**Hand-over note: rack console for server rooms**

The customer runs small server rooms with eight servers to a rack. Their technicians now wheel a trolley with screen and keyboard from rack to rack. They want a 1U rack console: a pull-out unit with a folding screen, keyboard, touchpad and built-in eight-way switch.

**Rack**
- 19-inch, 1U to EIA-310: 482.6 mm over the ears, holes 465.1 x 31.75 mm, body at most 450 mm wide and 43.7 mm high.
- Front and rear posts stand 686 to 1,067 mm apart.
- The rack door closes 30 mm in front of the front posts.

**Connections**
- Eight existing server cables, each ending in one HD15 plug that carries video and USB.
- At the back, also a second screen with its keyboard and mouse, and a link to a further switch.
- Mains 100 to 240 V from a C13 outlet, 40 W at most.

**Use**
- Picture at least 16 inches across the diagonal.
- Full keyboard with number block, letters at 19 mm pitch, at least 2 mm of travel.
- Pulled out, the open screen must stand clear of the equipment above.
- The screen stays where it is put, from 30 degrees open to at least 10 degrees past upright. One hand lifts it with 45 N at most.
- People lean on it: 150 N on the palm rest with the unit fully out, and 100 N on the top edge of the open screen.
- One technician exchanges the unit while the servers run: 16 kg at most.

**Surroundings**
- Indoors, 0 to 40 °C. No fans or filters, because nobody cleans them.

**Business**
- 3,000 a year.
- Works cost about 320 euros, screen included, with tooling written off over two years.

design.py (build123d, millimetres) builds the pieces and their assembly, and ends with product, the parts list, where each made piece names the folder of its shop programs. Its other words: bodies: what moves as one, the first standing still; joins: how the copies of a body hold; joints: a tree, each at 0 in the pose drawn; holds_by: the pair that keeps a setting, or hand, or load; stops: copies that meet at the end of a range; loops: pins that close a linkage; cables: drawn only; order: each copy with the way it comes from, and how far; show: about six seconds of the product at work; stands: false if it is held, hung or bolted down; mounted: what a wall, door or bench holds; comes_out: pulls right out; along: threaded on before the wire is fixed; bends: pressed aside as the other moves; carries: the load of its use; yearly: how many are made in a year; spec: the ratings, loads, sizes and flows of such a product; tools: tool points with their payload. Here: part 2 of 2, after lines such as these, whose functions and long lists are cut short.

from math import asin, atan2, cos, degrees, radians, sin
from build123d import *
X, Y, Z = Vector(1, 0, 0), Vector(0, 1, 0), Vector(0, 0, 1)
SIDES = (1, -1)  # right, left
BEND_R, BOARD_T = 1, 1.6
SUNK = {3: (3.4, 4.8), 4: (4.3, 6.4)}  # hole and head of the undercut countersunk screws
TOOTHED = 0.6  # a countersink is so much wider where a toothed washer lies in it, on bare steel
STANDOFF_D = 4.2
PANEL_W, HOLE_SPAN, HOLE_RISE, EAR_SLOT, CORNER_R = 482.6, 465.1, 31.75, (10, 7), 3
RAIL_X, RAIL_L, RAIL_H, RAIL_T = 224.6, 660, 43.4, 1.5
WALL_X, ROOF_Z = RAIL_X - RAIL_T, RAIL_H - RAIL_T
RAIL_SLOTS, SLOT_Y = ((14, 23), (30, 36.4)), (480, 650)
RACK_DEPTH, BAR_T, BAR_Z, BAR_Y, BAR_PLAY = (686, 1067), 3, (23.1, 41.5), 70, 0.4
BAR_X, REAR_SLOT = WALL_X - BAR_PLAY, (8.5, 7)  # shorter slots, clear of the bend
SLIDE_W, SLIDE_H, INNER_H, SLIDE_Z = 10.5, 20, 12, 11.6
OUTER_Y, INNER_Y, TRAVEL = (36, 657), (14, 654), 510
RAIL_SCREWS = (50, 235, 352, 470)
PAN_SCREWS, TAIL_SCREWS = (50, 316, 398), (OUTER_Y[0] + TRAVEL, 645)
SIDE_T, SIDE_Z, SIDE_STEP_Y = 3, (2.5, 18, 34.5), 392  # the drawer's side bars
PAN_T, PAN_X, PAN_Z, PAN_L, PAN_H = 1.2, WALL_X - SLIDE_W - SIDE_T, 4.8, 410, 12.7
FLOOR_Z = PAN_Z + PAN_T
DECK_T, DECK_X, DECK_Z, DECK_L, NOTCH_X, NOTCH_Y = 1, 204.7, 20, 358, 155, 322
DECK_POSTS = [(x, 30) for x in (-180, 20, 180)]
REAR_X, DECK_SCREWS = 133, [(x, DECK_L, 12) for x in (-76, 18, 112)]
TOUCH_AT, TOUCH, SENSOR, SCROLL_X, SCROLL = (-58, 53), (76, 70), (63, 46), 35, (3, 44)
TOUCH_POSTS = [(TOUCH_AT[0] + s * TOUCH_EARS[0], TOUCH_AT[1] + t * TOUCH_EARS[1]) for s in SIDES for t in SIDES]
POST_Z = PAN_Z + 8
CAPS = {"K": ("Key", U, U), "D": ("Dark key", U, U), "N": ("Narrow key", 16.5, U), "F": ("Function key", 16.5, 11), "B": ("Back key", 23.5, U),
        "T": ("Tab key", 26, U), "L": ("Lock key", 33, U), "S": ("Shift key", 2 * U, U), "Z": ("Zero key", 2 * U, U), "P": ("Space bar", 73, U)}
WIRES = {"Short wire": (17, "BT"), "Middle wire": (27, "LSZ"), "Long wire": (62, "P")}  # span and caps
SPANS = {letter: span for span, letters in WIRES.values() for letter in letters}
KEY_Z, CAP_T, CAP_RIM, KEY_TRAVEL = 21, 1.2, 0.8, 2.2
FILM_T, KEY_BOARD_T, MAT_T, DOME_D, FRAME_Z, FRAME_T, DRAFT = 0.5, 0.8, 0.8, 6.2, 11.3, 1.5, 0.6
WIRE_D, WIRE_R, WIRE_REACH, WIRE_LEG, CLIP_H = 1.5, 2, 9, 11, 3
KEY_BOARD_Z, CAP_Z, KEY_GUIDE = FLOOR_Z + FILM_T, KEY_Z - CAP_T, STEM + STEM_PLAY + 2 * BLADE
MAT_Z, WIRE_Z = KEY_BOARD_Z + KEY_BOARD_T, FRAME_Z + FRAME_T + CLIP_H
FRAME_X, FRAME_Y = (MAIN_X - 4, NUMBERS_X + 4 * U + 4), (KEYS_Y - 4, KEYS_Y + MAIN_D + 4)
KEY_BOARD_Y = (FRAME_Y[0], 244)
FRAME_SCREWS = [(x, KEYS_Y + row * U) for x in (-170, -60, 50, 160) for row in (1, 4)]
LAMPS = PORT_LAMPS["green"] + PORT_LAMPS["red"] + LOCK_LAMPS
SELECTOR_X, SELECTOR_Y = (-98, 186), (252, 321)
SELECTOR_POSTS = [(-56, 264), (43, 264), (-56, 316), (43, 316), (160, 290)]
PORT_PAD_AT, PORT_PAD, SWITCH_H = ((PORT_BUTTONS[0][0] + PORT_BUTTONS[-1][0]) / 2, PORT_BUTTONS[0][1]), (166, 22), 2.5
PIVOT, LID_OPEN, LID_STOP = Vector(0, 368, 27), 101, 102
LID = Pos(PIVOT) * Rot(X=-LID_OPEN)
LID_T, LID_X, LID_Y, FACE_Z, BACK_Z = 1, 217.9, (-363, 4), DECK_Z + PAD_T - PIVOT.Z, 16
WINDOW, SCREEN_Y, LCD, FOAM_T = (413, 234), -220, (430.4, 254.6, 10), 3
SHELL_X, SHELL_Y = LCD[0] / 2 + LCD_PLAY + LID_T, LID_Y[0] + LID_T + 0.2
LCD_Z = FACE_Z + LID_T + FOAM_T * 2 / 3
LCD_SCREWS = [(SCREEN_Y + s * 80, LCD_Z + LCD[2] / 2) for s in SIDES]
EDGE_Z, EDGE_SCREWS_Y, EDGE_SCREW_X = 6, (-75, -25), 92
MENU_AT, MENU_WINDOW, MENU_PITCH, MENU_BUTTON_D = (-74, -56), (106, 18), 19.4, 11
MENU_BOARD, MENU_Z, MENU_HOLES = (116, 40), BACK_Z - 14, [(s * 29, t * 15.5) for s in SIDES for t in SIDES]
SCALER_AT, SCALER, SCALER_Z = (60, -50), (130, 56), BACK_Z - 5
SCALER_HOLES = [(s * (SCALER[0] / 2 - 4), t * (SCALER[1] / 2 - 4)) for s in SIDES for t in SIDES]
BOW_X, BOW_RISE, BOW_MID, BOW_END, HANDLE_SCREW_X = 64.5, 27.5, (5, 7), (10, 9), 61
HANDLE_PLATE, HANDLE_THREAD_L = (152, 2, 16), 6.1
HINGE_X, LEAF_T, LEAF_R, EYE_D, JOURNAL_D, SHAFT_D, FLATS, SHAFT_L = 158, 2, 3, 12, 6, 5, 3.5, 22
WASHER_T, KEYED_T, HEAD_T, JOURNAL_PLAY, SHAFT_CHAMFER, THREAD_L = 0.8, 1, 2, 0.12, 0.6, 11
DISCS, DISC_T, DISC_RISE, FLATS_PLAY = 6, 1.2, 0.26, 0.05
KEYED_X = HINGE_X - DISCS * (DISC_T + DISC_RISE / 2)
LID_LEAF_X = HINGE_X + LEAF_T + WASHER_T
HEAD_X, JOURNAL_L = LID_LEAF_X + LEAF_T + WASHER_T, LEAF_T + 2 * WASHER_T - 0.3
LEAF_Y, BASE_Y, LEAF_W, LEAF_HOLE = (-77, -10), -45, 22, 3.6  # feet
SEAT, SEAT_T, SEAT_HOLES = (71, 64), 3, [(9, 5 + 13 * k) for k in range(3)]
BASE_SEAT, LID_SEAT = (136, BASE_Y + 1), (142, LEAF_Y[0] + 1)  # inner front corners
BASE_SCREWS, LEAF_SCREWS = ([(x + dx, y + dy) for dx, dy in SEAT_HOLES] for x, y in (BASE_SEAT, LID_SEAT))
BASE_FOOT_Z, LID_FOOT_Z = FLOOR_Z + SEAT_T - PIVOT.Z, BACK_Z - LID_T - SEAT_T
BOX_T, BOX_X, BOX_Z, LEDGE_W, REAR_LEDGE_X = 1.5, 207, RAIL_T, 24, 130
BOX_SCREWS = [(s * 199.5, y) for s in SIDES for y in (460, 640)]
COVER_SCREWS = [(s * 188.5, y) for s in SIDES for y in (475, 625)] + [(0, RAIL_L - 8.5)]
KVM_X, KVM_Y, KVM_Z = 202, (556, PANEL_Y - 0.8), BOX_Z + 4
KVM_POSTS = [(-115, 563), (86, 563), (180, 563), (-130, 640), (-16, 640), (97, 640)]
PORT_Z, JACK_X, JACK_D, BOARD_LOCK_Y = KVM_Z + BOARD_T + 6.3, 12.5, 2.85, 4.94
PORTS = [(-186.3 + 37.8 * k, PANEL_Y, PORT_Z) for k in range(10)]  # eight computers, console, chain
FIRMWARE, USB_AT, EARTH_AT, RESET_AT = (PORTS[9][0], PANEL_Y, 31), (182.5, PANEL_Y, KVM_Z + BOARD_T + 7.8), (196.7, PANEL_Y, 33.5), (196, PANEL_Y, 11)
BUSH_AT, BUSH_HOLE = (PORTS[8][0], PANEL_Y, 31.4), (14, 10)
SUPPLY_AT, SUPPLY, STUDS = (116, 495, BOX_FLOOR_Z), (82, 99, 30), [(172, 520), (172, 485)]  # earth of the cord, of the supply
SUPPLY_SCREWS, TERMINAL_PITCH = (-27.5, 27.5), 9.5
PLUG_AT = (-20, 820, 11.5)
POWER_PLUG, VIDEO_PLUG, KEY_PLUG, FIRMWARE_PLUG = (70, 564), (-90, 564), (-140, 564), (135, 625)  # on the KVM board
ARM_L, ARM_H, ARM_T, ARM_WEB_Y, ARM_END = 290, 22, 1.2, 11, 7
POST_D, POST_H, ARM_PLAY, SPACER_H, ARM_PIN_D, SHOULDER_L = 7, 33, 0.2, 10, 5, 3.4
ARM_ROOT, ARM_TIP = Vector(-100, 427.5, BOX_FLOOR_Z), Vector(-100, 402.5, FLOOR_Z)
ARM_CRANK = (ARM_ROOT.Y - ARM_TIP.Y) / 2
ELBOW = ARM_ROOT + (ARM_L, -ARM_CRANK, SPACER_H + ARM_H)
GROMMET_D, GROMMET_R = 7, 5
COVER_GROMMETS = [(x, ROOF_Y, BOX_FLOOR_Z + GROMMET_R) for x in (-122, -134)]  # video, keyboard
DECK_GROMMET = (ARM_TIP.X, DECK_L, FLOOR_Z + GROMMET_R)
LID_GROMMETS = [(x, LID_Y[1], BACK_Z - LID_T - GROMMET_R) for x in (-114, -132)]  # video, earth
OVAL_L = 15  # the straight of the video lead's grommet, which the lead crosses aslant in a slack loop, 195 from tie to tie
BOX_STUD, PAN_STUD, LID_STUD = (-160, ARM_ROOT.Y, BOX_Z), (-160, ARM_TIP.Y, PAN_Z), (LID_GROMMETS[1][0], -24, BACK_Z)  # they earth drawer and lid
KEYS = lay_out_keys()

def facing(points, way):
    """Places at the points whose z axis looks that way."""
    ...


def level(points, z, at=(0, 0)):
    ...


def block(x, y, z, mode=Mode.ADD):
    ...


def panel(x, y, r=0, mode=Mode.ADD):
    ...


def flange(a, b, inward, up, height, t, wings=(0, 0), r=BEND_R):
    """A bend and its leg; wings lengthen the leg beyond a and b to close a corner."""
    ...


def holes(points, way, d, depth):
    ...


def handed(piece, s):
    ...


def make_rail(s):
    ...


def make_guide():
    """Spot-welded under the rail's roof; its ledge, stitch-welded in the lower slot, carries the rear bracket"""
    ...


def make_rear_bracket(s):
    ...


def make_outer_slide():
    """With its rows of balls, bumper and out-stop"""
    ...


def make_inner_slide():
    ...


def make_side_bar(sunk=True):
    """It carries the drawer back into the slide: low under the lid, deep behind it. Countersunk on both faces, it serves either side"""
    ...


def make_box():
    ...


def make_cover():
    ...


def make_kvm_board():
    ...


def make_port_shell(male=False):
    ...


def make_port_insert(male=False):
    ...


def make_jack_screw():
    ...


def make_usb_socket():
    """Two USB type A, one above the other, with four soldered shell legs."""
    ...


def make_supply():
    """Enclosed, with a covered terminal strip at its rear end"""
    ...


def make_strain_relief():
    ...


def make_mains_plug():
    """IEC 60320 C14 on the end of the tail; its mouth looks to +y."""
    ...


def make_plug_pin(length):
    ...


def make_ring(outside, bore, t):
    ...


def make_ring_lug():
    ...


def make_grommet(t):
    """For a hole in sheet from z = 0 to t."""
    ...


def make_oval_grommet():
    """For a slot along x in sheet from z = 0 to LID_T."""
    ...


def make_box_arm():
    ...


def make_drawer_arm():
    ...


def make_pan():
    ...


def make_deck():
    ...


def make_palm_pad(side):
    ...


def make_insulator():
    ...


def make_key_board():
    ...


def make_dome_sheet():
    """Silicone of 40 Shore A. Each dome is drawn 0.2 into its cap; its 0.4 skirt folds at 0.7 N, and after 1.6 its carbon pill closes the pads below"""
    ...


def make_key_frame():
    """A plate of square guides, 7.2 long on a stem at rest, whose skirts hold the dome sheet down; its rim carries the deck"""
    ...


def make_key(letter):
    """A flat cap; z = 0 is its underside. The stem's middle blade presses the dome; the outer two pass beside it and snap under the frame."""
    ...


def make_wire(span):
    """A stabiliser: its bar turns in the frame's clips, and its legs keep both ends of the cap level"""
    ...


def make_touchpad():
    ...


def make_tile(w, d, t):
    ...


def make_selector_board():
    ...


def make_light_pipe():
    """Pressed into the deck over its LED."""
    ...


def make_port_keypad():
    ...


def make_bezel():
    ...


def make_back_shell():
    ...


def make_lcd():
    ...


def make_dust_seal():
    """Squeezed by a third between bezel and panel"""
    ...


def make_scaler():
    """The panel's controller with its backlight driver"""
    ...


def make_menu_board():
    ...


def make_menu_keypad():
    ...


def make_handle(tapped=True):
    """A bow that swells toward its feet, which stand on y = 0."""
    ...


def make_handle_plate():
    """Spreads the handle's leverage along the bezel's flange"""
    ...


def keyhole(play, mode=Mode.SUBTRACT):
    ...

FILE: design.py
def make_base_leaf(s, play=FLATS_PLAY):
    """Keyed to the shaft; the lid leaf's foot lands on its horn."""
    floor, e, a = BASE_FOOT_Z, LEAF_R + LEAF_T, radians(LID_STOP)
    horn = [(LEAF_Y[1] * cos(a) + z * sin(a), z * cos(a) - LEAF_Y[1] * sin(a)) for z in (LID_FOOT_Z - 4, LID_FOOT_Z + 1)]
    rear = horn[1][0] + 3
    with BuildPart() as leaf:
        with BuildSketch(Plane.YZ.offset(HINGE_X)) as plate:
            Polygon((BASE_Y, floor + e), (rear, floor + e), (rear, -5), horn[1], horn[0], (0, 0), (-5, 0), (BASE_Y, -8), align=None)
            fillet(plate.vertices().group_by(Axis.X)[0].sort_by(Axis.Y)[-1], 2)
            Circle(EYE_D / 2)
            keyhole(play)
        extrude(amount=LEAF_T)
        flange((HINGE_X + LEAF_T, BASE_Y, floor), (HINGE_X + LEAF_T, rear, floor), Z, -X, LEAF_W, LEAF_T, r=LEAF_R)
        holes(level(BASE_SCREWS, floor), Z, LEAF_HOLE, LEAF_T)
    return handed(leaf.part, s)

def make_lid_leaf(s):
    seat, e, x = LID_FOOT_Z, LEAF_R + LEAF_T, LID_LEAF_X + LEAF_T
    with BuildPart() as leaf:
        with BuildSketch(Plane.YZ.offset(LID_LEAF_X)):
            Polygon((0, -3), (2.5, 4), (LEAF_Y[1], seat - e), (LEAF_Y[0], seat - e), (LEAF_Y[0], 4), (-24, -3), align=None)
            Circle(EYE_D / 2)
            Circle(JOURNAL_D / 2, mode=Mode.SUBTRACT)
        extrude(amount=LEAF_T)
        flange((x, LEAF_Y[0], seat), (x, LEAF_Y[1], seat), -Z, -X, LEAF_W, LEAF_T, r=LEAF_R)
        holes(level(LEAF_SCREWS, seat), Z, LEAF_HOLE, LEAF_T)
    return handed(leaf.part, s)


def make_hinge_seat():
    """Spot-welded to pan or shell, it leads a leaf's 19 N m at the stop out to the side flange"""
    with BuildPart() as seat:
        with BuildSketch():
            panel((0, SEAT[0]), (0, SEAT[1]), CORNER_R)
            with Locations(SEAT_HOLES):
                Circle(3 / 2, mode=Mode.SUBTRACT)
        extrude(amount=SEAT_T / 2, both=True)
    return seat.part


def make_hinge_shaft():
    """Head, journal, and an M5 shank with two flats; z = 0 is under the head."""
    with BuildPart() as shaft:
        with BuildSketch(Plane.XZ) as profile:
            panel((0, EYE_D / 2), (0, HEAD_T))
            panel((0, (JOURNAL_D - JOURNAL_PLAY) / 2), (-JOURNAL_L, 0))
            panel((0, SHAFT_D / 2), (-SHAFT_L, 0))
            chamfer([row.sort_by(Axis.X)[-1] for row in profile.vertices().group_by(Axis.Y)[::3]], SHAFT_CHAMFER)
        revolve(axis=Axis.Z)
        for s in SIDES:
            block((-SHAFT_D, SHAFT_D), (s * FLATS / 2, s * SHAFT_D), (-SHAFT_L, -JOURNAL_L), Mode.SUBTRACT)
    return shaft.part


def make_friction_washer():
    return make_ring(EYE_D, JOURNAL_D + 0.1, WASHER_T)


def make_keyed_washer():
    with BuildPart() as washer:
        with BuildSketch():
            Circle(5)
            keyhole(0.1)
        extrude(amount=KEYED_T)
    return washer.part


def make_disc_spring():
    """DIN 6796 M5, 1.55 high when free. The washers are greased with MoS2, run in, and each locknut is set to a measured 3.75 N m (about 3.3 kN):
    the lid needs 5.9 of the two hinges' 7.5 N m at 30 degrees, and lifts with 37 N."""
    with BuildPart() as disc:
        with BuildSketch(Plane.XZ):
            Polygon((2.65, 0), (5.5, DISC_RISE), (5.5, DISC_RISE + DISC_T), (2.65, DISC_T), align=None)
        revolve(axis=Axis.Z)
    return disc.part


# Fasteners
def make_screw(d, length, head_d, head_h, shoulder=0):
    """Cross-recessed. A head_h below 0 is countersunk."""
    top = max(head_h, 0)
    with BuildPart() as screw:
        with BuildSketch(Plane.XZ) as profile:
            panel((0, d / 2), (-length, 0))
            if shoulder:
                panel((0, ARM_PIN_D / 2), (-shoulder, 0))
            if head_h < 0:
                Polygon((0, 0), (0, head_h), (head_d / 2 + head_h, head_h), (head_d / 2, 0), align=None)
            else:
                panel((0, head_d / 2), (0, head_h))
                fillet(profile.vertices().group_by(Axis.Y)[-1].sort_by(Axis.X)[-1], 0.55 * head_h)
        revolve(axis=Axis.Z)
        with Locations((0, 0, top)):
            for turn in (0, 90):
                Box(0.7 * d, 0.2 * d, 0.6 * d, rotation=(0, 0, turn), mode=Mode.SUBTRACT)
    return screw.part


def make_sunk_screw(d, length=4):
    hole, head = SUNK[d]
    return make_screw(d, length, head, (hole - head) / 2)


def make_sunk_washer():
    """Toothed, under a countersunk M3 head."""
    hole, head = (d / 2 for d in SUNK[3])
    with BuildPart() as washer:
        with BuildSketch(Plane.XZ):
            Polygon((hole, hole - head), (hole + TOOTHED / 2, hole - head), (head + TOOTHED / 2, 0), (head, 0), align=None)
        revolve(axis=Axis.Z)
    return washer.part


def make_nut(d, flats, h, collar=0):
    with BuildPart() as nut:
        with BuildSketch():
            RegularPolygon(flats / 2, 6, major_radius=False)
        extrude(amount=h)
        if collar:
            with Locations((0, 0, h)):
                Cone(0.47 * flats, 0.4 * flats, collar, align=(Align.CENTER, Align.CENTER, Align.MIN))
        Hole(d / 2)
    return nut.part


def make_clinch_nut():
    with BuildPart() as nut:
        add(make_ring(7.9, 4, 2))
        with Locations((0, 0, -0.9)):
            add(make_ring(5.4, 4, 0.9))
    return nut.part


def make_stud():
    with BuildPart() as stud:
        Cylinder(2, 10, align=(Align.CENTER, Align.CENTER, Align.MIN))
    return stud.part


def in_lid(points, way):
    return [LID * place for place in facing(points, way)]


def on_shafts(x, out=1):
    """Places on both hinge shafts at x, with z looking outward (or inward) and the flats level."""
    return [Plane(PIVOT + s * x * X, x_dir=Y, z_dir=out * s * X).location for s in SIDES]


def in_stacks(k):
    """Both places of disc k. The discs are nested in pairs, which face each other; the first bears on the base leaf with its rim."""
    pair = k // 2
    turned = 1 - pair % 2
    return on_shafts(HINGE_X - (k + turned) * DISC_T - (pair + turned) * DISC_RISE, 1 if turned else -1)


def seats(corner, z):
    return [Pos(s * corner[0], corner[1], z) * Rot(Y=90 - 90 * s) for s in SIDES]


def keys_of(letter, z=CAP_Z):
    return [Location((x, y, z), turn) for c, x, y, turn, _ in KEYS if c == letter]


def wires_of(name):
    rise = degrees(atan2(CAP_Z - CLIP_H - WIRE_Z, WIRE_REACH))
    return [place * Pos(Y=-WIRE_REACH) * Rot(X=rise) for letter in WIRES[name][1] for place in keys_of(letter, WIRE_Z)]


def earth_studs():
    """The place of each, with y along its lug, and the thickness of its sheet."""
    return [*[(Pos(x, y, BOX_Z), BOX_T) for x, y in STUDS], (Location(BOX_STUD, -90), BOX_T), (Location(PAN_STUD, -90), PAN_T), (LID * Pos(LID_STUD) * Rot(Y=180), LID_T)]


def on_studs(rise):
    return [place * Pos(Z=t + rise) for place, t in earth_studs()]


def placed(piece, places):
    return [place * piece for place in places]


if __name__ == "__main__":
    sunk3, sunk4, pan3, pan4 = make_sunk_screw(3), make_sunk_screw(4), make_screw(3, 5, 5.6, 2.4), make_screw(4, 8, 8, 3.1)
    button4, key, long_key, insert = make_screw(4, 6, 7.6, 2.2), make_key("K"), make_key("S"), make_port_insert()
    box_screw, box_screws = make_sunk_screw(3, 5), facing(level(BOX_SCREWS, RAIL_H), Z) + facing(level(BOX_SCREWS, 0), -Z) + facing(level(COVER_SCREWS, RAIL_H), Z)
    slides = [Pos(s * WALL_X, 0, SLIDE_Z) * Rot(Y=90 - 90 * s) for s in SIDES]
    posts = [ARM_ROOT, ARM_TIP]
    touch = Pos(*TOUCH_AT, DECK_Z - 1)
    assembly = Compound(children=[
        make_rail(1),  # Right rail-1
        make_rail(-1),  # Left rail-1
        *placed(make_guide(), [Location((0, sum(SLOT_Y) / 2), turn) for turn in (0, 180)]),  # Guide
        make_rear_bracket(1),  # Right rear bracket-1
        make_rear_bracket(-1),  # Left rear bracket-1
        *placed(make_outer_slide(), slides),  # Outer slide

        *placed(make_inner_slide(), slides),  # Inner slide
        *placed(sunk4, [p for s in SIDES for p in facing([(s * RAIL_X, y, SLIDE_Z) for y in RAIL_SCREWS], s * X)]),  # Rail screw
        *placed(make_side_bar(), [Pos(X=s * (PAN_X + SIDE_T / 2)) for s in SIDES]),  # Side bar
        *placed(make_sunk_screw(4, 5), [p for s in SIDES for p in facing([(s * PAN_X, y, SLIDE_Z) for y in TAIL_SCREWS], -s * X)]),  # Tail screw
        make_box(),  # Box-1
        make_cover(),  # Cover-1
        *placed(make_sunk_washer(), box_screws),  # Bonding washer
        *placed(box_screw, box_screws),  # Box screw
        *placed(make_ring(STANDOFF_D, 3, KVM_Z - BOX_Z), facing(level(KVM_POSTS, BOX_Z), Z)),  # KVM standoff
        Pos(Z=KVM_Z) * make_kvm_board(),  # KVM board-1
        *placed(pan3, facing(level(KVM_POSTS, KVM_Z + BOARD_T), Z)),  # KVM screw
        *placed(make_port_shell(), map(Pos, PORTS[:8] + PORTS[9:])),  # Port shell
        *placed(insert, map(Pos, PORTS[:8] + PORTS[9:])),  # Port insert
        Pos(PORTS[8]) * make_port_shell(),  # Console shell-1
        Pos(PORTS[8]) * insert,  # Console insert-1
        Pos(FIRMWARE) * make_port_shell(True),  # Firmware shell-1

        Pos(FIRMWARE) * make_port_insert(True),  # Firmware insert-1
        *placed(make_jack_screw(), facing([(x + s * JACK_X, RAIL_L, z) for x, _, z in PORTS + [FIRMWARE] for s in SIDES], Y)),  # Jack screw
        Pos(USB_AT) * make_usb_socket(),  # USB socket-1
        Pos(SUPPLY_AT) * make_supply(),  # Power supply-1
        *placed(box_screw, facing([(SUPPLY_AT[0], SUPPLY_AT[1] + y, BOX_Z) for y in SUPPLY_SCREWS], -Z)),  # Supply screw
        *placed(make_stud(), [place for place, _ in earth_studs()]),  # Earth stud
        *placed(make_ring(8, 4.3, 0.5), on_studs(0)),  # Toothed washer
        *placed(make_ring_lug(), on_studs(0.5)),  # Earth lug
        *placed(make_nut(4, 7, 3.2), on_studs(1.3)),  # Earth nut
        facing([EARTH_AT], -Y)[0] * make_clinch_nut(),  # Clinch nut-1
        facing([EARTH_AT], Y)[0] * Pos(Z=BOX_T) * make_ring(12, 4.3, 1),  # Earth washer-1
        facing([EARTH_AT], Y)[0] * Pos(Z=BOX_T + 1) * pan4,  # Earth screw-1
        Pos(BUSH_AT) * make_strain_relief(),  # Strain relief-1
        Pos(PLUG_AT) * make_mains_plug(),  # Mains plug-1
        *placed(make_plug_pin(12), [Pos(PLUG_AT) * Pos(s * 7, 0, -2) for s in SIDES]),  # Mains pin
        Pos(PLUG_AT) * Pos(Z=2) * make_plug_pin(15),  # Earth pin-1
        *placed(make_grommet(BOX_T), facing(COVER_GROMMETS, Y)),  # Cover grommet
        *placed(make_grommet(DECK_T), facing([DECK_GROMMET], -Y) + in_lid(LID_GROMMETS[1:], -Y)),  # Grommet
        LID * Pos(LID_GROMMETS[0]) * Rot(X=90) * make_oval_grommet(),  # Oval grommet-1
        *placed(make_stud(), [Pos(ARM_ROOT - Z * BOX_T), Pos(ARM_TIP - Z * PAN_T)]),  # Arm stud
        *placed(make_ring(POST_D, 4, POST_H), map(Pos, posts)),  # Arm post
        *placed(make_ring(12, POST_D + ARM_PLAY, SPACER_H), map(Pos, posts)),  # Arm spacer
        Pos(ARM_ROOT + Z * SPACER_H) * make_box_arm(),  # Box arm-1
        Pos(ARM_TIP + Z * SPACER_H) * make_drawer_arm(),  # Drawer arm-1
        *placed(make_ring(9, 4.3, 0.8), [Pos(p + Z * POST_H) for p in posts]),  # Arm washer
        *placed(button4, [Pos(p + Z * (POST_H + 0.8)) for p in posts]),  # Arm screw
        Pos(ELBOW) * make_ring(10, 5.3, 1),  # Elbow washer-1
        Pos(ELBOW + Z * SHOULDER_L) * make_screw(3, SHOULDER_L + 5, 9, 1.6, SHOULDER_L),  # Elbow screw-1
        facing([ELBOW - Z * ARM_T], -Z)[0] * make_nut(3, 5.5, 2.4),  # Elbow nut-1
        make_pan(),  # Pan-1
        *placed(button4, [p for s in SIDES for p in facing([(s * (PAN_X - PAN_T), y, SLIDE_Z) for y in PAN_SCREWS], -s * X)]),  # Slide screw
        *placed(make_ring(STANDOFF_D, 3, POST_Z - PAN_Z), facing(level(SELECTOR_POSTS + TOUCH_POSTS, PAN_Z), Z)),  # Pan standoff
        Pos(Z=FLOOR_Z) * make_insulator(),  # Insulator-1
        Pos(Z=KEY_BOARD_Z) * make_key_board(),  # Key board-1
        Pos(Z=MAT_Z) * make_dome_sheet(),  # Dome sheet-1
        Pos(Z=FRAME_Z) * make_key_frame(),  # Key frame-1
        *placed(make_screw(2.2, 8, 4.2, 1.8), facing(level(FRAME_SCREWS, PAN_Z), -Z)),  # Frame screw
        *placed(key, keys_of("K")),  # Key
        *placed(key, keys_of("D")),  # Dark key
        *placed(make_key("N"), keys_of("N")),  # Narrow key
        *placed(make_key("F"), keys_of("F")),  # Function key
        *placed(make_key("B"), keys_of("B")),  # Back key
        *placed(make_key("T"), keys_of("T")),  # Tab key
        *placed(make_key("L"), keys_of("L")),  # Lock key
        *placed(long_key, keys_of("S")),  # Shift key
        *placed(long_key, keys_of("Z")),  # Zero key
        *placed(make_key("P"), keys_of("P")),  # Space bar
        *placed(make_wire(SPANS["T"]), wires_of("Short wire")),  # Short wire
        *placed(make_wire(SPANS["S"]), wires_of("Middle wire")),  # Middle wire
        *placed(make_wire(SPANS["P"]), wires_of("Long wire")),  # Long wire
        Pos(*TOUCH_AT, POST_Z) * make_touchpad(),  # Touchpad-1
        touch * Pos(-2, 1) * make_tile(*SENSOR, 1.2),  # Touch sensor-1
        *placed(make_tile(SENSOR[0] / 2 - 0.6, 10, 1.5), [touch * Pos(s * SENSOR[0] / 4 - 2, -27.6) for s in SIDES]),  # Click button
        Pos(Z=POST_Z) * make_selector_board(),  # Selector board-1
        *placed(pan3, facing(level(SELECTOR_POSTS, POST_Z + BOARD_T) + level(TOUCH_POSTS, POST_Z + 1.5), Z)),  # Drawer screw
        Pos(*PORT_PAD_AT, DECK_Z - DECK_T) * make_port_keypad(),  # Port keypad-1
        make_deck(),  # Deck-1
        *placed(make_light_pipe(), facing(level(LAMPS, DECK_Z), Z)),  # Light pipe
        *placed(make_ring(STANDOFF_D, 3, DECK_Z - FLOOR_Z), facing(level(DECK_POSTS, DECK_Z), -Z)),  # Deck standoff
        *placed(pan3, facing(level(DECK_POSTS, PAN_Z), -Z)),  # Post screw
        *placed(sunk3, facing(DECK_SCREWS, Y)),  # Deck screw
        Pos(Z=DECK_Z) * make_palm_pad("left"),  # Left palm pad-1
        Pos(Z=DECK_Z) * make_palm_pad("right"),  # Right palm pad-1
        Pos(PIVOT) * make_base_leaf(1),  # Right base leaf-1
        Pos(PIVOT) * make_base_leaf(-1),  # Left base leaf-1
        *placed(pan3, facing([PIVOT + (s * x, y, BASE_FOOT_Z + LEAF_T) for s in SIDES for x, y in BASE_SCREWS], Z)),  # Hinge screw
        *placed(make_hinge_seat(), [Pos(PIVOT) * p for p in seats(BASE_SEAT, BASE_FOOT_Z - SEAT_T / 2)] + [LID * p for p in seats(LID_SEAT, LID_FOOT_Z + SEAT_T / 2)]),  # Hinge seat
        *placed(make_hinge_shaft(), on_shafts(HEAD_X)),  # Hinge shaft
        *placed(make_friction_washer(), on_shafts(HEAD_X - WASHER_T) + on_shafts(HINGE_X + LEAF_T)),  # Friction washer
        *placed(make_disc_spring(), [p for k in range(DISCS) for p in in_stacks(k)]),  # Disc spring
        *placed(make_keyed_washer(), on_shafts(KEYED_X, -1)),  # Keyed washer
        *placed(make_nut(SHAFT_D, 8, 5, 1.8), on_shafts(KEYED_X - KEYED_T, -1)),  # Locknut
        LID * make_lid_leaf(1),  # Right lid leaf-1
        LID * make_lid_leaf(-1),  # Left lid leaf-1
        LID * make_back_shell(),  # Back shell-1
        *placed(pan3, in_lid([(s * x, y, LID_FOOT_Z - LEAF_T) for s in SIDES for x, y in LEAF_SCREWS], -Z)),  # Leaf screw
        *placed(make_ring(STANDOFF_D, 3, BACK_Z - MENU_Z), in_lid(level(MENU_HOLES, BACK_Z, MENU_AT), -Z)),  # Menu standoff
        *placed(make_ring(STANDOFF_D, 3, BACK_Z - SCALER_Z), in_lid(level(SCALER_HOLES, BACK_Z, SCALER_AT), -Z)),  # Scaler standoff
        LID * Pos(*MENU_AT, MENU_Z) * Rot(X=180) * make_menu_board(),  # Menu board-1
        LID * Pos(*MENU_AT, FACE_Z + LID_T) * Rot(X=180) * make_menu_keypad(),  # Menu keypad-1
        LID * Pos(*SCALER_AT, SCALER_Z) * make_scaler(),  # Scaler-1
        *placed(pan3, in_lid(level(MENU_HOLES, MENU_Z - BOARD_T, MENU_AT) + level(SCALER_HOLES, SCALER_Z - BOARD_T, SCALER_AT), -Z)),  # Lid board screw
        LID * make_lcd(),  # LCD panel-1
        *placed(sunk3, [p for s in SIDES for p in in_lid([(s * SHELL_X, y, z) for y, z in LCD_SCREWS], s * X)]),  # Panel screw
        LID * make_bezel(),  # Bezel-1
        LID * Pos(0, SCREEN_Y, FACE_Z + LID_T) * make_dust_seal(),  # Dust seal-1
        *placed(sunk3, [p for s in SIDES for p in in_lid([(s * LID_X, y, EDGE_Z) for y in EDGE_SCREWS_Y], s * X)]),  # Bezel screw
        *placed(sunk3, in_lid([(s * EDGE_SCREW_X, LID_Y[0], EDGE_Z) for s in SIDES], -Y)),  # Bezel screw
        LID * Pos(0, LID_Y[0], EDGE_Z) * make_handle(),  # Handle-1
        LID * Pos(0, LID_Y[0] + LID_T, EDGE_Z) * Rot(X=-90) * make_handle_plate(),  # Handle plate-1
        *placed(pan4, in_lid([(s * HANDLE_SCREW_X, LID_Y[0] + LID_T + HANDLE_PLATE[1], EDGE_Z) for s in SIDES], Y)),  # Handle screw
    ])


def copies(name, last=1, first=1):
    return [f"{name}-{k}" for k in range(first, last + 1)]


def ones(*names):
    return [f"{name}-1" for name in names]


def made(name, material, finish, **more):
    return {name: {"folder": name.lower().replace(" ", "_"), "material": material, "finish": finish, **more}}


def bought(names, unit, finish=None, **more):
    return {name: {"bought": unit, **({"finish": finish} if finish else {}), **more} for name in names.split(", ")}


def thread(male, d, pitch, a, b):
    return {"male": male, "d": d, "pitch": pitch, "from": a, "to": b}


def put(names, way=None, travel=30):
    return {"put": names, **({"from": way, "travel": travel} if way else {})}


def lid_point(*p):
    return (LID * Pos(p)).position


def lid_way(v):
    return v.rotate(Axis.X, -LID_OPEN)


def lead(d, finish, *through):
    return {"d": d, "finish": finish, "through": through}


def hinge_group(n, side, inward):
    stack = [f"Friction washer-{n}", f"{side} lid leaf-1", f"Friction washer-{n + 2}", f"{side} base leaf-1", *copies("Disc spring", 2 * DISCS, n)[::2], f"Keyed washer-{n}", f"Locknut-{n}"]
    return {"group": f"{side} hinge", "steps": [put([f"Hinge shaft-{n}"]), *[put([c], inward, 45) for c in stack]]}


def rail_group(n, side, out):
    return {"group": f"{side} rail", "steps": [
        put([f"{side} rail-1"]), put([f"Guide-{n}"], -out, 40), put([f"Outer slide-{n}", f"Inner slide-{n}"], -out, 40), put(copies("Rail screw", 4 * n, 4 * n - 3), out),
        put([f"Side bar-{n}"], -out, 40), put(copies("Tail screw", 2 * n, 2 * n - 1), -out)]}


def earthing(first, last, way):
    return [put(copies(name, last, first), way, 50) for name in EARTH_SET[1:]]


def along_arm(rise, end=35):
    """A lead's way from between the posts, along one web, round the elbow and back along the other."""
    across, z = ARM_CRANK + ARM_WEB_Y - ARM_T - 2.5, [p.Z + SPACER_H + ARM_H / 2 + rise for p in (ARM_ROOT, ARM_TIP)]
    return [["box arm", [ARM_ROOT.X, ELBOW.Y + 1, z[0] - 4], X], *[["box arm", [x, ELBOW.Y + across, z[0]], X] for x in (ARM_ROOT.X + 50, ELBOW.X - 22)],
            *[["drawer arm", [x, ELBOW.Y - across, z[1]], -X] for x in (ELBOW.X - 22, ARM_TIP.X + end)]]


BLACK, ZINC, STEEL = "#1b1b1d paint", "zinc steel", "steel DC01"
LIGHT_KEY, DARK_KEY, PLASTIC = "#7d7e80 plastic", "#555658 plastic", "black plastic"
FRONT, UP = lid_way(-Z), lid_way(-Y)
ALL_KEYS = [c for letter, (name, _, _) in CAPS.items() for c in copies(name, len(keys_of(letter)))]
TYPED = {"key a": "Key-9", "key l": "Key-17", "enter": "Tab key-1", "space": "Space bar-1"}
KEY_AT = dict(zip(ALL_KEYS, [p.position for c in CAPS for p in keys_of(c)]))
WIRE_OF = {cap: f"{name}-{k}" for name, (_, letters) in WIRES.items() for k, cap in enumerate([c for letter in letters for c in copies(CAPS[letter][0], len(keys_of(letter)))], 1)}
TYPED_WIRES = {name: c for name, c in TYPED.items() if c in WIRE_OF}
JACK_THREADS = [thread(False, JACK_D, 0.635, [s * JACK_X, -0.8, 0], [s * JACK_X, -7, 0]) for s in SIDES]
SLIDE = f"two-member ball slide 20 x 10 x 620, {TRAVEL} travel, 30 kg a pair, with lock-out and hold-in detent"
TOUCHPAD = "PS/2 touchpad module with two click buttons, 5 V"
TAIL = "mains tail 3 x 0.75 with moulded IEC 60320 C14 plug, 10 A 250 V"
TERMINALS = [Vector(SUPPLY_AT) + Vector((2 - k) * TERMINAL_PITCH, SUPPLY[1] / 2, 14) for k in range(5)]  # live, neutral, earth, 0 V, 12 V
CORD_END, KVM_TOP, SELECTOR_TOP = Vector(BUSH_AT) - Y * 75, KVM_Z + BOARD_T, POST_Z + BOARD_T
SELECTOR_PLUGS, KEY_BOARD_PLUGS = ((-80, SELECTOR_Y[1] - 4), (115, SELECTOR_Y[0] + 4)), ((100, KEY_BOARD_Y[1] - 4), (FRAME_X[0] + 4, KEY_BOARD_Y[1] - 16))
LUG_ENDS = [(place * Pos(Y=15)).position for place in on_studs(2.5)]
EARTH_CORE, EARTH_SET = "#2e9b3a plastic", ("Earth stud", "Toothed washer", "Earth lug", "Earth nut")
MENU_PLUG = (MENU_BOARD[0] / 2 - 10, -16)
VIDEO_RUN = [*sorted((MENU_AT[0] + x, MENU_AT[1] + y + 5) for x, y in MENU_HOLES if y > 0), (SCALER_AT[0] - 41, -1)]  # past two menu standoffs, tied to the second

product = {
    "name": "1U rack LCD KVM console, 8 ports",
    "yearly": 3000,

    "pieces": {k: v for part in [
        *[made(name, STEEL, BLACK) for name in ("Right rail", "Left rail", "Guide", "Box", "Cover", "Pan", "Deck", "Bezel", "Back shell", "Handle plate", "Box arm", "Drawer arm")],
        *[made(name, "mild steel S235", BLACK) for name in ("Right rear bracket", "Left rear bracket", "Hinge seat", "Side bar")],
        *[made(name, "steel C45", "nickel") for name in ("Right base leaf", "Left base leaf", "Right lid leaf", "Left lid leaf")], made("Keyed washer", "spring steel", "nickel"),
        made("Hinge shaft", "alloy steel 42CrMo4", "nickel", threads=[thread(True, SHAFT_D, 0.8, [0, 0, THREAD_L - SHAFT_L], [0, 0, -SHAFT_L])]),
        made("Friction washer", "phosphor bronze", "phosphor bronze"),
        made("Handle", "zinc", "nickel"),
        *[made(name, "FR4", "green plastic") for name in ("KVM board", "Key board", "Selector board", "Menu board")],
        *[made(name, "acetal (POM)", LIGHT_KEY if letter in "KNZP" else DARK_KEY) for letter, (name, _, _) in CAPS.items()],
        made("Dark key", "acetal (POM)", DARK_KEY, folder="key"), made("Zero key", "acetal (POM)", LIGHT_KEY, folder="shift_key"),
        *[made(name, "stainless steel 304", "stainless steel") for name in WIRES],
        made("Key frame", "ABS", PLASTIC), made("Dome sheet", "silicone", "white rubber"), made("Insulator", "PC", "clear"),
        made("Port keypad", "silicone", "#38383a rubber"), made("Menu keypad", "silicone", "#38383a rubber"),
        made("Left palm pad", "rubber EPDM", "#29292b rubber"), made("Right palm pad", "rubber EPDM", "#29292b rubber"), made("Dust seal", "foam", "black foam"),
        bought("Outer slide", SLIDE, ZINC, material="steel", threads=[thread(False, 4, 0.7, [0, y, 0], [-1.5, y, 0]) for y in RAIL_SCREWS]),
        bought("Inner slide", SLIDE, ZINC, material="steel", threads=[thread(False, 4, 0.7, [-SLIDE_W, y, 0], [2 - SLIDE_W, y, 0]) for y in PAN_SCREWS + TAIL_SCREWS]),
        bought("LCD panel", "18.5 inch LCD module 1366 x 768 with LED backlight, 12 V 14 W, in a steel case with M3 side mounts", "#15171c plastic", material="steel", grams=1350,
               threads=[thread(False, 3, 0.5, [s * LCD[0] / 2, y, z], [s * (LCD[0] / 2 - 4.5), y, z]) for s in SIDES for y, z in LCD_SCREWS]),
        bought("Scaler", "VGA to LVDS controller board with backlight driver, 12 V 4 W", "green plastic", material="FR4", grams=50),
        bought("Power supply", "enclosed power supply 100-240 V to 12 V 4 A, with fuse and terminal cover", "aluminium", material="aluminium", grams=230,
               threads=[thread(False, 3, 0.5, [0, y, 0], [0, y, 4]) for y in SUPPLY_SCREWS]),
        bought("Touchpad, Click button", TOUCHPAD, "#1c1e22 plastic", material="ABS"), bought("Touch sensor", TOUCHPAD, "#66707c plastic", material="PET"),
        bought("Light pipe", "panel light pipe 3.2 x 3.6, press fit with crush ribs", "clear", material="PC"),
        bought("Port shell", "HD15 socket, right angle", "nickel", material="steel"), bought("Port insert", "HD15 socket, right angle", PLASTIC, material="PBT", threads=JACK_THREADS),
        bought("Console shell", "HD15 socket, right angle, blue", "nickel", material="steel"), bought("Console insert", "HD15 socket, right angle, blue", "#1f5fb4 plastic", material="PBT", threads=JACK_THREADS),
        bought("Firmware shell", "HD15 male panel connector with lead", "nickel", material="steel"), bought("Firmware insert", "HD15 male panel connector with lead", PLASTIC, material="PBT", threads=JACK_THREADS),
        bought("Jack screw", "D-sub jack screw 4-40", "nickel", material="brass", threads=[thread(True, JACK_D, 0.635, [0, 0, 0], [0, 0, -6.3])]),
        bought("USB socket", "double USB type A socket, stacked, right angle", "nickel", material="steel", grams=5),
        bought("Mains plug", TAIL, PLASTIC, material="PVC"), bought("Mains pin, Earth pin", TAIL, "nickel", material="brass"),
        bought("Strain relief", "strain relief bush, cord clamp for 6.5 mm cord", PLASTIC, material="PA6"),
        bought("Cover grommet", "rubber grommet 7 x 5 for 1.5 sheet", "black rubber", material="rubber"), bought("Grommet", "rubber grommet 7 x 5 for 1 sheet", "black rubber", material="rubber"),
        bought("Oval grommet", f"oval rubber grommet {OVAL_L + GROMMET_D} x {GROMMET_D} for 1 sheet", "black rubber", material="rubber"),
        bought("Earth stud, Arm stud", "STUD M4x10"), bought("Toothed washer", "toothed lock washer DIN 6798 A4.3", ZINC, material="steel"), bought("Earth lug", "ring terminal M4", "tin", material="copper"),
        bought("Earth nut", "ISO4032 M4"), bought("Clinch nut", "CLINCH M4"), bought("Earth washer", "wide washer ISO 7093 M4", ZINC, material="steel"), bought("Earth screw, Handle screw", "ISO7045 M4x8"),
        bought("Bonding washer", "countersunk toothed lock washer M3", ZINC, material="steel"),
        *[bought(name, f"undercut countersunk screw M4x{length}", "blackened steel", material="steel", threads=[thread(True, 4, 0.7, [0, 0, -1.1], [0, 0, -length])]) for name, length in (("Rail screw", 4), ("Tail screw", 5))],
        *[bought(names, f"undercut countersunk screw M3x{length}", "blackened steel", material="steel", threads=[thread(True, 3, 0.5, [0, 0, -0.8], [0, 0, -length])])
          for names, length in (("Box screw, Supply screw", 5), ("Deck screw, Panel screw, Bezel screw", 4))],
        # Rail, slide, tail, hinge, leaf, handle and arm screws are set with thread locker.
        bought("KVM screw, Drawer screw, Post screw, Lid board screw, Hinge screw, Leaf screw", "ISO7045 M3x5"), bought("Slide screw, Arm screw", "ISO7380 M4x6"), bought("Frame screw", "TAPPING 2.2x8"),
        bought("KVM standoff", "STANDOFF M3x4"), bought("Pan standoff", "STANDOFF M3x8"), bought("Deck standoff, Menu standoff", "STANDOFF M3x14", BLACK), bought("Scaler standoff", "STANDOFF M3x5", BLACK),
        bought("Arm post", f"round threaded spacer M4, {POST_D} x {POST_H}", ZINC, material="steel", threads=[thread(False, 4, 0.7, [0, 0, 0], [0, 0, POST_H])]),
        bought("Arm washer", "ISO7089 M4"), bought("Arm spacer", f"nylon spacer 12 x 7.2 x {SPACER_H}", PLASTIC, material="PA6"),
        bought("Elbow screw", "shoulder screw M3x5, shoulder 5 x 3.4", ZINC, material="steel", threads=[thread(True, 3, 0.5, [0, 0, -SHOULDER_L], [0, 0, -SHOULDER_L - 5])]),
        bought("Elbow washer", "NYLON M5"), bought("Elbow nut", "ISO4032 M3"),
        bought("Disc spring", "disc spring washer DIN 6796 M5", "nickel", material="spring steel"),
        bought("Locknut", "prevailing-torque nut ISO 7040 M5, class 8", ZINC, material="steel", threads=[thread(False, SHAFT_D, 0.8, [0, 0, 0], [0, 0, 6.8])]),
    ] for k, v in part.items()},
    "bodies": {
        "frame": ones("Box"),
        "drawer": [*ones("Pan", "Insulator", "Key board", "Dome sheet", "Key frame", "Touchpad", "Touch sensor", "Selector board", "Port keypad", "Deck", "Grommet", "Left palm pad", "Right palm pad", "Right base leaf", "Left base leaf"),
                   *[c for name, n in (("Inner slide", 2), ("Side bar", 2), ("Tail screw", 4), ("Slide screw", 6), ("Pan standoff", 9), ("Frame screw", 8), ("Click button", 2), ("Drawer screw", 9), ("Deck standoff", 3), ("Post screw", 3), ("Deck screw", 3),
                                       ("Light pipe", len(LAMPS)), ("Hinge seat", 2), ("Hinge screw", 6), ("Hinge shaft", 2), ("Friction washer", 4), ("Disc spring", 2 * DISCS), ("Keyed washer", 2), ("Locknut", 2)) for c in copies(name, n)],
                   *[f"Arm {name}-2" for name in ("stud", "post", "spacer", "washer", "screw")], *[f"{name}-4" for name in EARTH_SET],
                   *[c for c in ALL_KEYS if c not in TYPED.values()], *[wire for c, wire in WIRE_OF.items() if c not in TYPED.values()]],
        "lid": [*ones("Back shell", "Bezel", "Right lid leaf", "Left lid leaf", "Menu board", "Menu keypad", "Scaler", "LCD panel", "Dust seal", "Handle", "Handle plate", "Oval grommet"), "Grommet-2", *copies("Hinge seat", 4, 3), *[f"{name}-5" for name in EARTH_SET],
                *[c for name, n in (("Leaf screw", 6), ("Menu standoff", 4), ("Scaler standoff", 4), ("Lid board screw", 8), ("Panel screw", 4), ("Bezel screw", 6), ("Handle screw", 2)) for c in copies(name, n)]],
        "box arm": ones("Box arm", "Elbow washer", "Elbow screw", "Elbow nut"), "drawer arm": ones("Drawer arm"),
        "right bracket": ["Right rear bracket-1"], "left bracket": ["Left rear bracket-1"],
        **{name: [c] for name, c in TYPED.items()}, **{f"{name} wire": [WIRE_OF[c]] for name, c in TYPED_WIRES.items()},
    },
    "joins": [
        ["Guide-1", "Right rail-1", "weld"], ["Guide-2", "Left rail-1", "weld"],  # spot welds at the roof, TIG stitches in the slot
        *[[c, sheet, "weld"] for c, sheet in zip(copies("Hinge seat", 4), ones("Pan", "Pan", "Back shell", "Back shell"))],  # spot welds
        # Standoffs, studs and nut are clinched in before the powder coat; their heads, flush in the sheet, are left off
        *[[c, sheet, "press"] for sheet, group in (("Box-1", copies("KVM standoff", 6) + copies("Earth stud", 3) + ones("Clinch nut", "Arm stud")), ("Pan-1", copies("Pan standoff", 9) + ["Earth stud-4", "Arm stud-2"]),
                                                   ("Deck-1", copies("Deck standoff", 3) + copies("Light pipe", len(LAMPS))), ("Back shell-1", copies("Menu standoff", 4) + copies("Scaler standoff", 4) + ["Earth stud-5"])) for c in group],
        *[[c, "KVM board-1", "solder"] for c in copies("Port insert", 9) + ones("Console insert", "USB socket")],
        *[[c, "Key frame-1", "snap"] for c in [*ALL_KEYS, *WIRE_OF.values()]],  # barbs and clips only keep them in: caps stay free to slide, and wires to turn
        ["Strain relief-1", "Box-1", "snap"],
        ["Left palm pad-1", "Deck-1", "glue"], ["Right palm pad-1", "Deck-1", "glue"], ["Dust seal-1", "Bezel-1", "glue"],  # self-adhesive
    ],
    "joints": [
        {"name": "pull", "type": "slide", "on": "frame", "moves": "drawer", "at": [0, 0, SLIDE_Z], "axis": -Y, "range": [0, TRAVEL], "holds_by": ["Inner slide-1", "Outer slide-1"]},
        {"name": "lid", "type": "hinge", "on": "drawer", "moves": "lid", "at": PIVOT, "axis": -X, "range": [-LID_OPEN, LID_STOP - LID_OPEN], "holds_by": ["Friction washer-1", "Right lid leaf-1"]},
        # The links have no stops and do not turn all round; the drawer leads them through 65 and 129 degrees
        {"name": "arm root", "type": "hinge", "on": "frame", "moves": "box arm", "at": ARM_ROOT, "axis": Z},
        {"name": "elbow", "type": "hinge", "on": "box arm", "moves": "drawer arm", "at": ELBOW, "axis": Z},
        *[{"name": f"{side} depth", "type": "slide", "on": "frame", "moves": f"{side} bracket", "at": [s * BAR_X, RAIL_L, sum(BAR_Z) / 2], "axis": Y, "range": [0, RACK_DEPTH[1] - RACK_DEPTH[0]], "comes_out": True}
          for side, s in zip(("right", "left"), SIDES)],
        *[{"name": name, "type": "slide", "on": "drawer", "moves": name, "at": KEY_AT[c], "axis": -Z, "range": [0, KEY_TRAVEL]} for name, c in TYPED.items()],
        *[{"name": f"{name} wire", "type": "hinge", "on": "drawer", "moves": f"{name} wire", "at": KEY_AT[c] + (0, -WIRE_REACH, WIRE_Z - CAP_Z), "axis": X} for name, c in TYPED_WIRES.items()],
    ],
    "loops": [{"between": ["drawer arm", "drawer"], "at": ARM_TIP, "axis": Z},
              *[{"between": [f"{name} wire", name], "type": "slot", "at": KEY_AT[c] - Z * CLIP_H, "axis": X, "along": [0, WIRE_REACH, CAP_Z - CLIP_H - WIRE_Z]} for name, c in TYPED_WIRES.items()]],
    "stops": [
        *[{"joint": "pull", "at": at, "between": ["Inner slide-1", "Outer slide-1"]} for at in (0, TRAVEL)],
        {"joint": "lid", "at": LID_STOP - LID_OPEN, "between": ["Right lid leaf-1", "Right base leaf-1"]},  # shut, the bezel lies on the soft palm pads
        *[{"joint": f"{side.lower()} depth", "at": 0, "between": [f"{side} rear bracket-1", f"{side} rail-1"]} for side in ("Right", "Left")],
        *[{"joint": name, "at": at, "between": [c, "Key frame-1"]} for name, c in TYPED.items() for at in (0, KEY_TRAVEL)],
    ],
    "bends": [["Dome sheet-1", c] for c in TYPED.values()],
    "cables": [  # in the drawer and the lid most have several cores; their plugs, and the ties on the arm and on a menu standoff, are left off
        lead(6.4, "black rubber", ["frame", Vector(PLUG_AT) - Y * 54, -Y], ["frame", Vector(BUSH_AT) + Y * 8, -Y], ["frame", CORD_END, -Y]),
        lead(2.4, EARTH_CORE, ["frame", CORD_END, -Y], ["frame", LUG_ENDS[0] + (0, 21, 12), -Y], ["frame", LUG_ENDS[0], -Y]),
        lead(2.4, EARTH_CORE, ["frame", LUG_ENDS[1], Y], ["frame", LUG_ENDS[1] + (-9, 20, 12), Y], ["frame", TERMINALS[0] + (15, 9, 0), -X], ["frame", TERMINALS[1] + (0, 9, -4), -X], ["frame", TERMINALS[2], -Y]),
        *[lead(2.4, colour, ["frame", CORD_END, -Y], ["frame", p, -Y]) for colour, p in zip(("brown plastic", "blue plastic"), TERMINALS[:2])],
        *[lead(2, colour, ["frame", p, Y], ["frame", [POWER_PLUG[0] + dx, POWER_PLUG[1], KVM_TOP], -Z]) for colour, p, dx in zip((PLASTIC, "red plastic"), TERMINALS[3:], (2, -2))],
        lead(3, "grey plastic", ["frame", Vector(FIRMWARE) - Y * 9.4, -Y], ["frame", [*FIRMWARE_PLUG, KVM_TOP], -Z]),
        lead(2.4, EARTH_CORE, ["frame", LUG_ENDS[2], X], *along_arm(3.8), ["drawer", ARM_TIP + (-15, -8, 14), -X], ["drawer", LUG_ENDS[3], -X]),
        lead(2.4, EARTH_CORE, ["drawer", LUG_ENDS[3], X], ["drawer", [LID_STUD[0], 388, 8], -Y], ["lid", lid_point(*Vector(LID_GROMMETS[1]) + Y * 2), UP], ["lid", LUG_ENDS[4], UP]),
        lead(5, "black rubber", ["frame", [*VIDEO_PLUG, KVM_TOP], Z], *[["frame", Vector(COVER_GROMMETS[0]) + Y * y, -Y] for y in (12, -2)], *along_arm(0, 50),
             ["drawer arm", ARM_TIP + (22, -8.5, 14), Vector(-6, -3, -2) / 7], ["lid", lid_point(*Vector(LID_GROMMETS[0]) - X * 3), UP * 0.6 - X * 0.8],
             *[["lid", lid_point(x, y, EDGE_Z), X] for x, y in VIDEO_RUN], ["lid", lid_point(SCALER_AT[0] - 20, SCALER_AT[1] + SCALER[1] / 2, EDGE_Z), UP]),
        lead(4, "black rubber", ["frame", [*KEY_PLUG, KVM_TOP], Z], *[["frame", Vector(COVER_GROMMETS[1]) + Y * y, -Y] for y in (12, -2)], *along_arm(-4.6),
             *[["drawer", Vector(DECK_GROMMET) + Y * y, -Y] for y in (4, -5)], ["drawer", [*SELECTOR_PLUGS[0], SELECTOR_TOP + 2.1], -Y]),
        *[lead(1, "grey plastic", *[["drawer", [x + 1.25 * (core - 2.5), y, z + 2], -Y] for (x, y), z in ((SELECTOR_PLUGS[1], SELECTOR_TOP), (KEY_BOARD_PLUGS[0], MAT_Z))]) for core in range(6)],
        lead(2, "grey plastic", ["drawer", [TOUCH_AT[0] - TOUCH[0] / 2, TOUCH_AT[1], 15], -X], ["drawer", [FRAME_X[0] - 5, FRAME_Y[0], 10], Y], ["drawer", [FRAME_X[0] - 5, FRAME_Y[1], 10], Y], ["drawer", [*KEY_BOARD_PLUGS[1], MAT_Z + 2], X]),
        lead(3, "grey plastic", ["lid", lid_point(SCALER_AT[0], SCALER_AT[1] - SCALER[1] / 2, EDGE_Z), UP], ["lid", lid_point(SCALER_AT[0], SCREEN_Y + LCD[1] / 2, LCD_Z + 7), UP]),
        lead(2, "red plastic", ["lid", lid_point(SCALER_AT[0] + SCALER[0] / 2, SCALER_AT[1], EDGE_Z), X], ["lid", lid_point(SCALER_AT[0] + 75, SCREEN_Y + LCD[1] / 2, LCD_Z + 7), UP]),
        lead(2, "grey plastic", ["lid", lid_point(SCALER_AT[0] - SCALER[0] / 2, SCALER_AT[1], EDGE_Z), -X], ["lid", lid_point(MENU_AT[0] + MENU_PLUG[0], MENU_AT[1] - MENU_PLUG[1] + 3, MENU_Z - BOARD_T - 1.5), UP]),
    ],
    "order": [
        put(ones("Box")), put(copies("KVM standoff", 6) + copies("Earth stud", 3) + ones("Arm stud"), -Z), put(ones("Clinch nut"), -Y, 10),
        {"group": "switch", "steps": [put(ones("KVM board")), *[put([f"Port shell-{k}", f"Port insert-{k}"], Z) for k in range(1, 10)], put(ones("Console shell", "Console insert"), Z), put(ones("USB socket"), Z)]},
        {"put": ["@switch"], "path": [[0, -8, 0], [0, 0, 6.3], [0, -240, 0]]}, put(copies("KVM screw", 6), Z, 50), put(ones("Firmware shell", "Firmware insert"), -Y, 240), put(copies("Jack screw", 22), Y),
        put(ones("Earth washer", "Strain relief"), Y), put(ones("Earth screw"), Y), put(ones("Power supply"), Z, 50), put(copies("Supply screw", 2), -Z),
        *earthing(1, 3, Z), put(ones("Mains plug", "Earth pin") + copies("Mains pin", 2), Z),
        rail_group(1, "Right", X), put(["@Right rail"], X, 40), rail_group(2, "Left", -X), put(["@Left rail"], -X, 40),
        {"group": "cover", "steps": [put(ones("Cover")), put(copies("Cover grommet", 2), -Z)]}, {"put": ["@cover"], "path": [[0, -3, 0], [0, 0, 50]]},
        *[put(copies(name, last, first), way) for first, last, way in ((1, 4, Z), (5, 8, -Z), (9, 13, Z)) for name in ("Bonding washer", "Box screw")],
        {"group": "pan", "steps": [put(ones("Pan")), put(copies("Hinge seat", 2), Z), put(copies("Pan standoff", 9) + ["Earth stud-4", "Arm stud-2"], -Z)]},
        put(["@pan"], Z, 50), put(copies("Slide screw", 3), -X), put(copies("Slide screw", 6, 4), X), *earthing(4, 4, Z),
        *[put(c, Z, 50) for c in (copies("Arm post", 2), copies("Arm spacer", 2), ones("Box arm"), ones("Elbow washer"), ones("Drawer arm"), copies("Arm washer", 2), copies("Arm screw", 2) + ones("Elbow screw"))], put(ones("Elbow nut"), -Z),
        *[put([c], Z, 50) for c in ones("Insulator", "Key board", "Dome sheet", "Key frame", "Selector board", "Port keypad")], put(copies("Frame screw", 8), -Z),
        *[{"group": f"{c} with wire", "steps": [put([c]), put([wire], -Plane(place).y_dir)]} for (c, wire), place in zip(WIRE_OF.items(), [p for name in WIRES for p in wires_of(name)])],
        *[put([f"@{c} with wire"], Z) for c in WIRE_OF], put([c for c in ALL_KEYS if c not in WIRE_OF], Z),
        put(ones("Touchpad", "Touch sensor") + copies("Click button", 2), Z), put(copies("Drawer screw", 9), Z),
        hinge_group(1, "Right", -X), hinge_group(2, "Left", X),
        {"group": "bezel", "steps": [put(ones("Bezel")), put(ones("Dust seal"), -FRONT), put(["Oval grommet-1", "Grommet-2"], -FRONT), put(ones("Handle"), UP), put(ones("Handle plate"), -UP), put(copies("Handle screw", 2), -UP)]},
        {"group": "screen", "steps": [
            put(ones("Back shell")), put(copies("Hinge seat", 4, 3), FRONT), put(copies("Menu standoff", 4) + copies("Scaler standoff", 4) + ["Earth stud-5"], -FRONT), *earthing(5, 5, FRONT),
            put(["@Right hinge"], FRONT, 70), put(["@Left hinge"], FRONT, 70), put(copies("Leaf screw", 6), FRONT),
            put(ones("LCD panel", "Scaler", "Menu board"), FRONT), put(copies("Lid board screw", 8), FRONT), put(copies("Panel screw", 2), X), put(copies("Panel screw", 4, 3), -X), put(ones("Menu keypad"), FRONT),
            put(["@bezel"], FRONT, 70), put(copies("Bezel screw", 2), X), put(copies("Bezel screw", 4, 3), -X), put(copies("Bezel screw", 6, 5), UP)]},
        put(["@screen"], Z, 60), put(copies("Hinge screw", 6), Z),
        {"group": "deck", "steps": [put(ones("Deck")), put(copies("Deck standoff", 3) + copies("Light pipe", len(LAMPS)), Z), put(ones("Grommet"), -Z), put(ones("Left palm pad", "Right palm pad"), Z)]},
        put(["@deck"], Z, 50), put(copies("Post screw", 3), -Z), put(copies("Deck screw", 3), Y, 20),
        put(ones("Right rear bracket", "Left rear bracket"), Y, 600),
    ],
    "show": [
        {"move": {"lid": -LID_OPEN}, "seconds": 1}, {"move": {"pull": TRAVEL}, "seconds": 1.2}, {"move": {"lid": 0}, "seconds": 1.2}, {"light": True, "seconds": 0.6},
        *[{"move": {name: at}, "seconds": 0.15} for name in TYPED for at in (KEY_TRAVEL, 0)], {"move": {"pull": 0}, "seconds": 1},
    ],
    "carries": [{"on": ones("Left palm pad", "Right palm pad"), "newtons": 150}],
    "stands": False, "mounted": ones("Right rail", "Left rail"),  # in a rack the rear brackets are bolted too, once drawn out

    "spec": {
        "size": [PANEL_W, None, None], "grams": 14400, "volts": 230, "watts": 34, "loads": [{"joint": "lid", "newtons": 100}],
        "mates": [["Right rail-1", "rack 19 1U"], ["Mains plug-1", "C14"]],
        "swap": {"pull": -Y, "grip": "Handle-1", "tools": True},  # after the four rack screws, which belong to the rack
    },
}
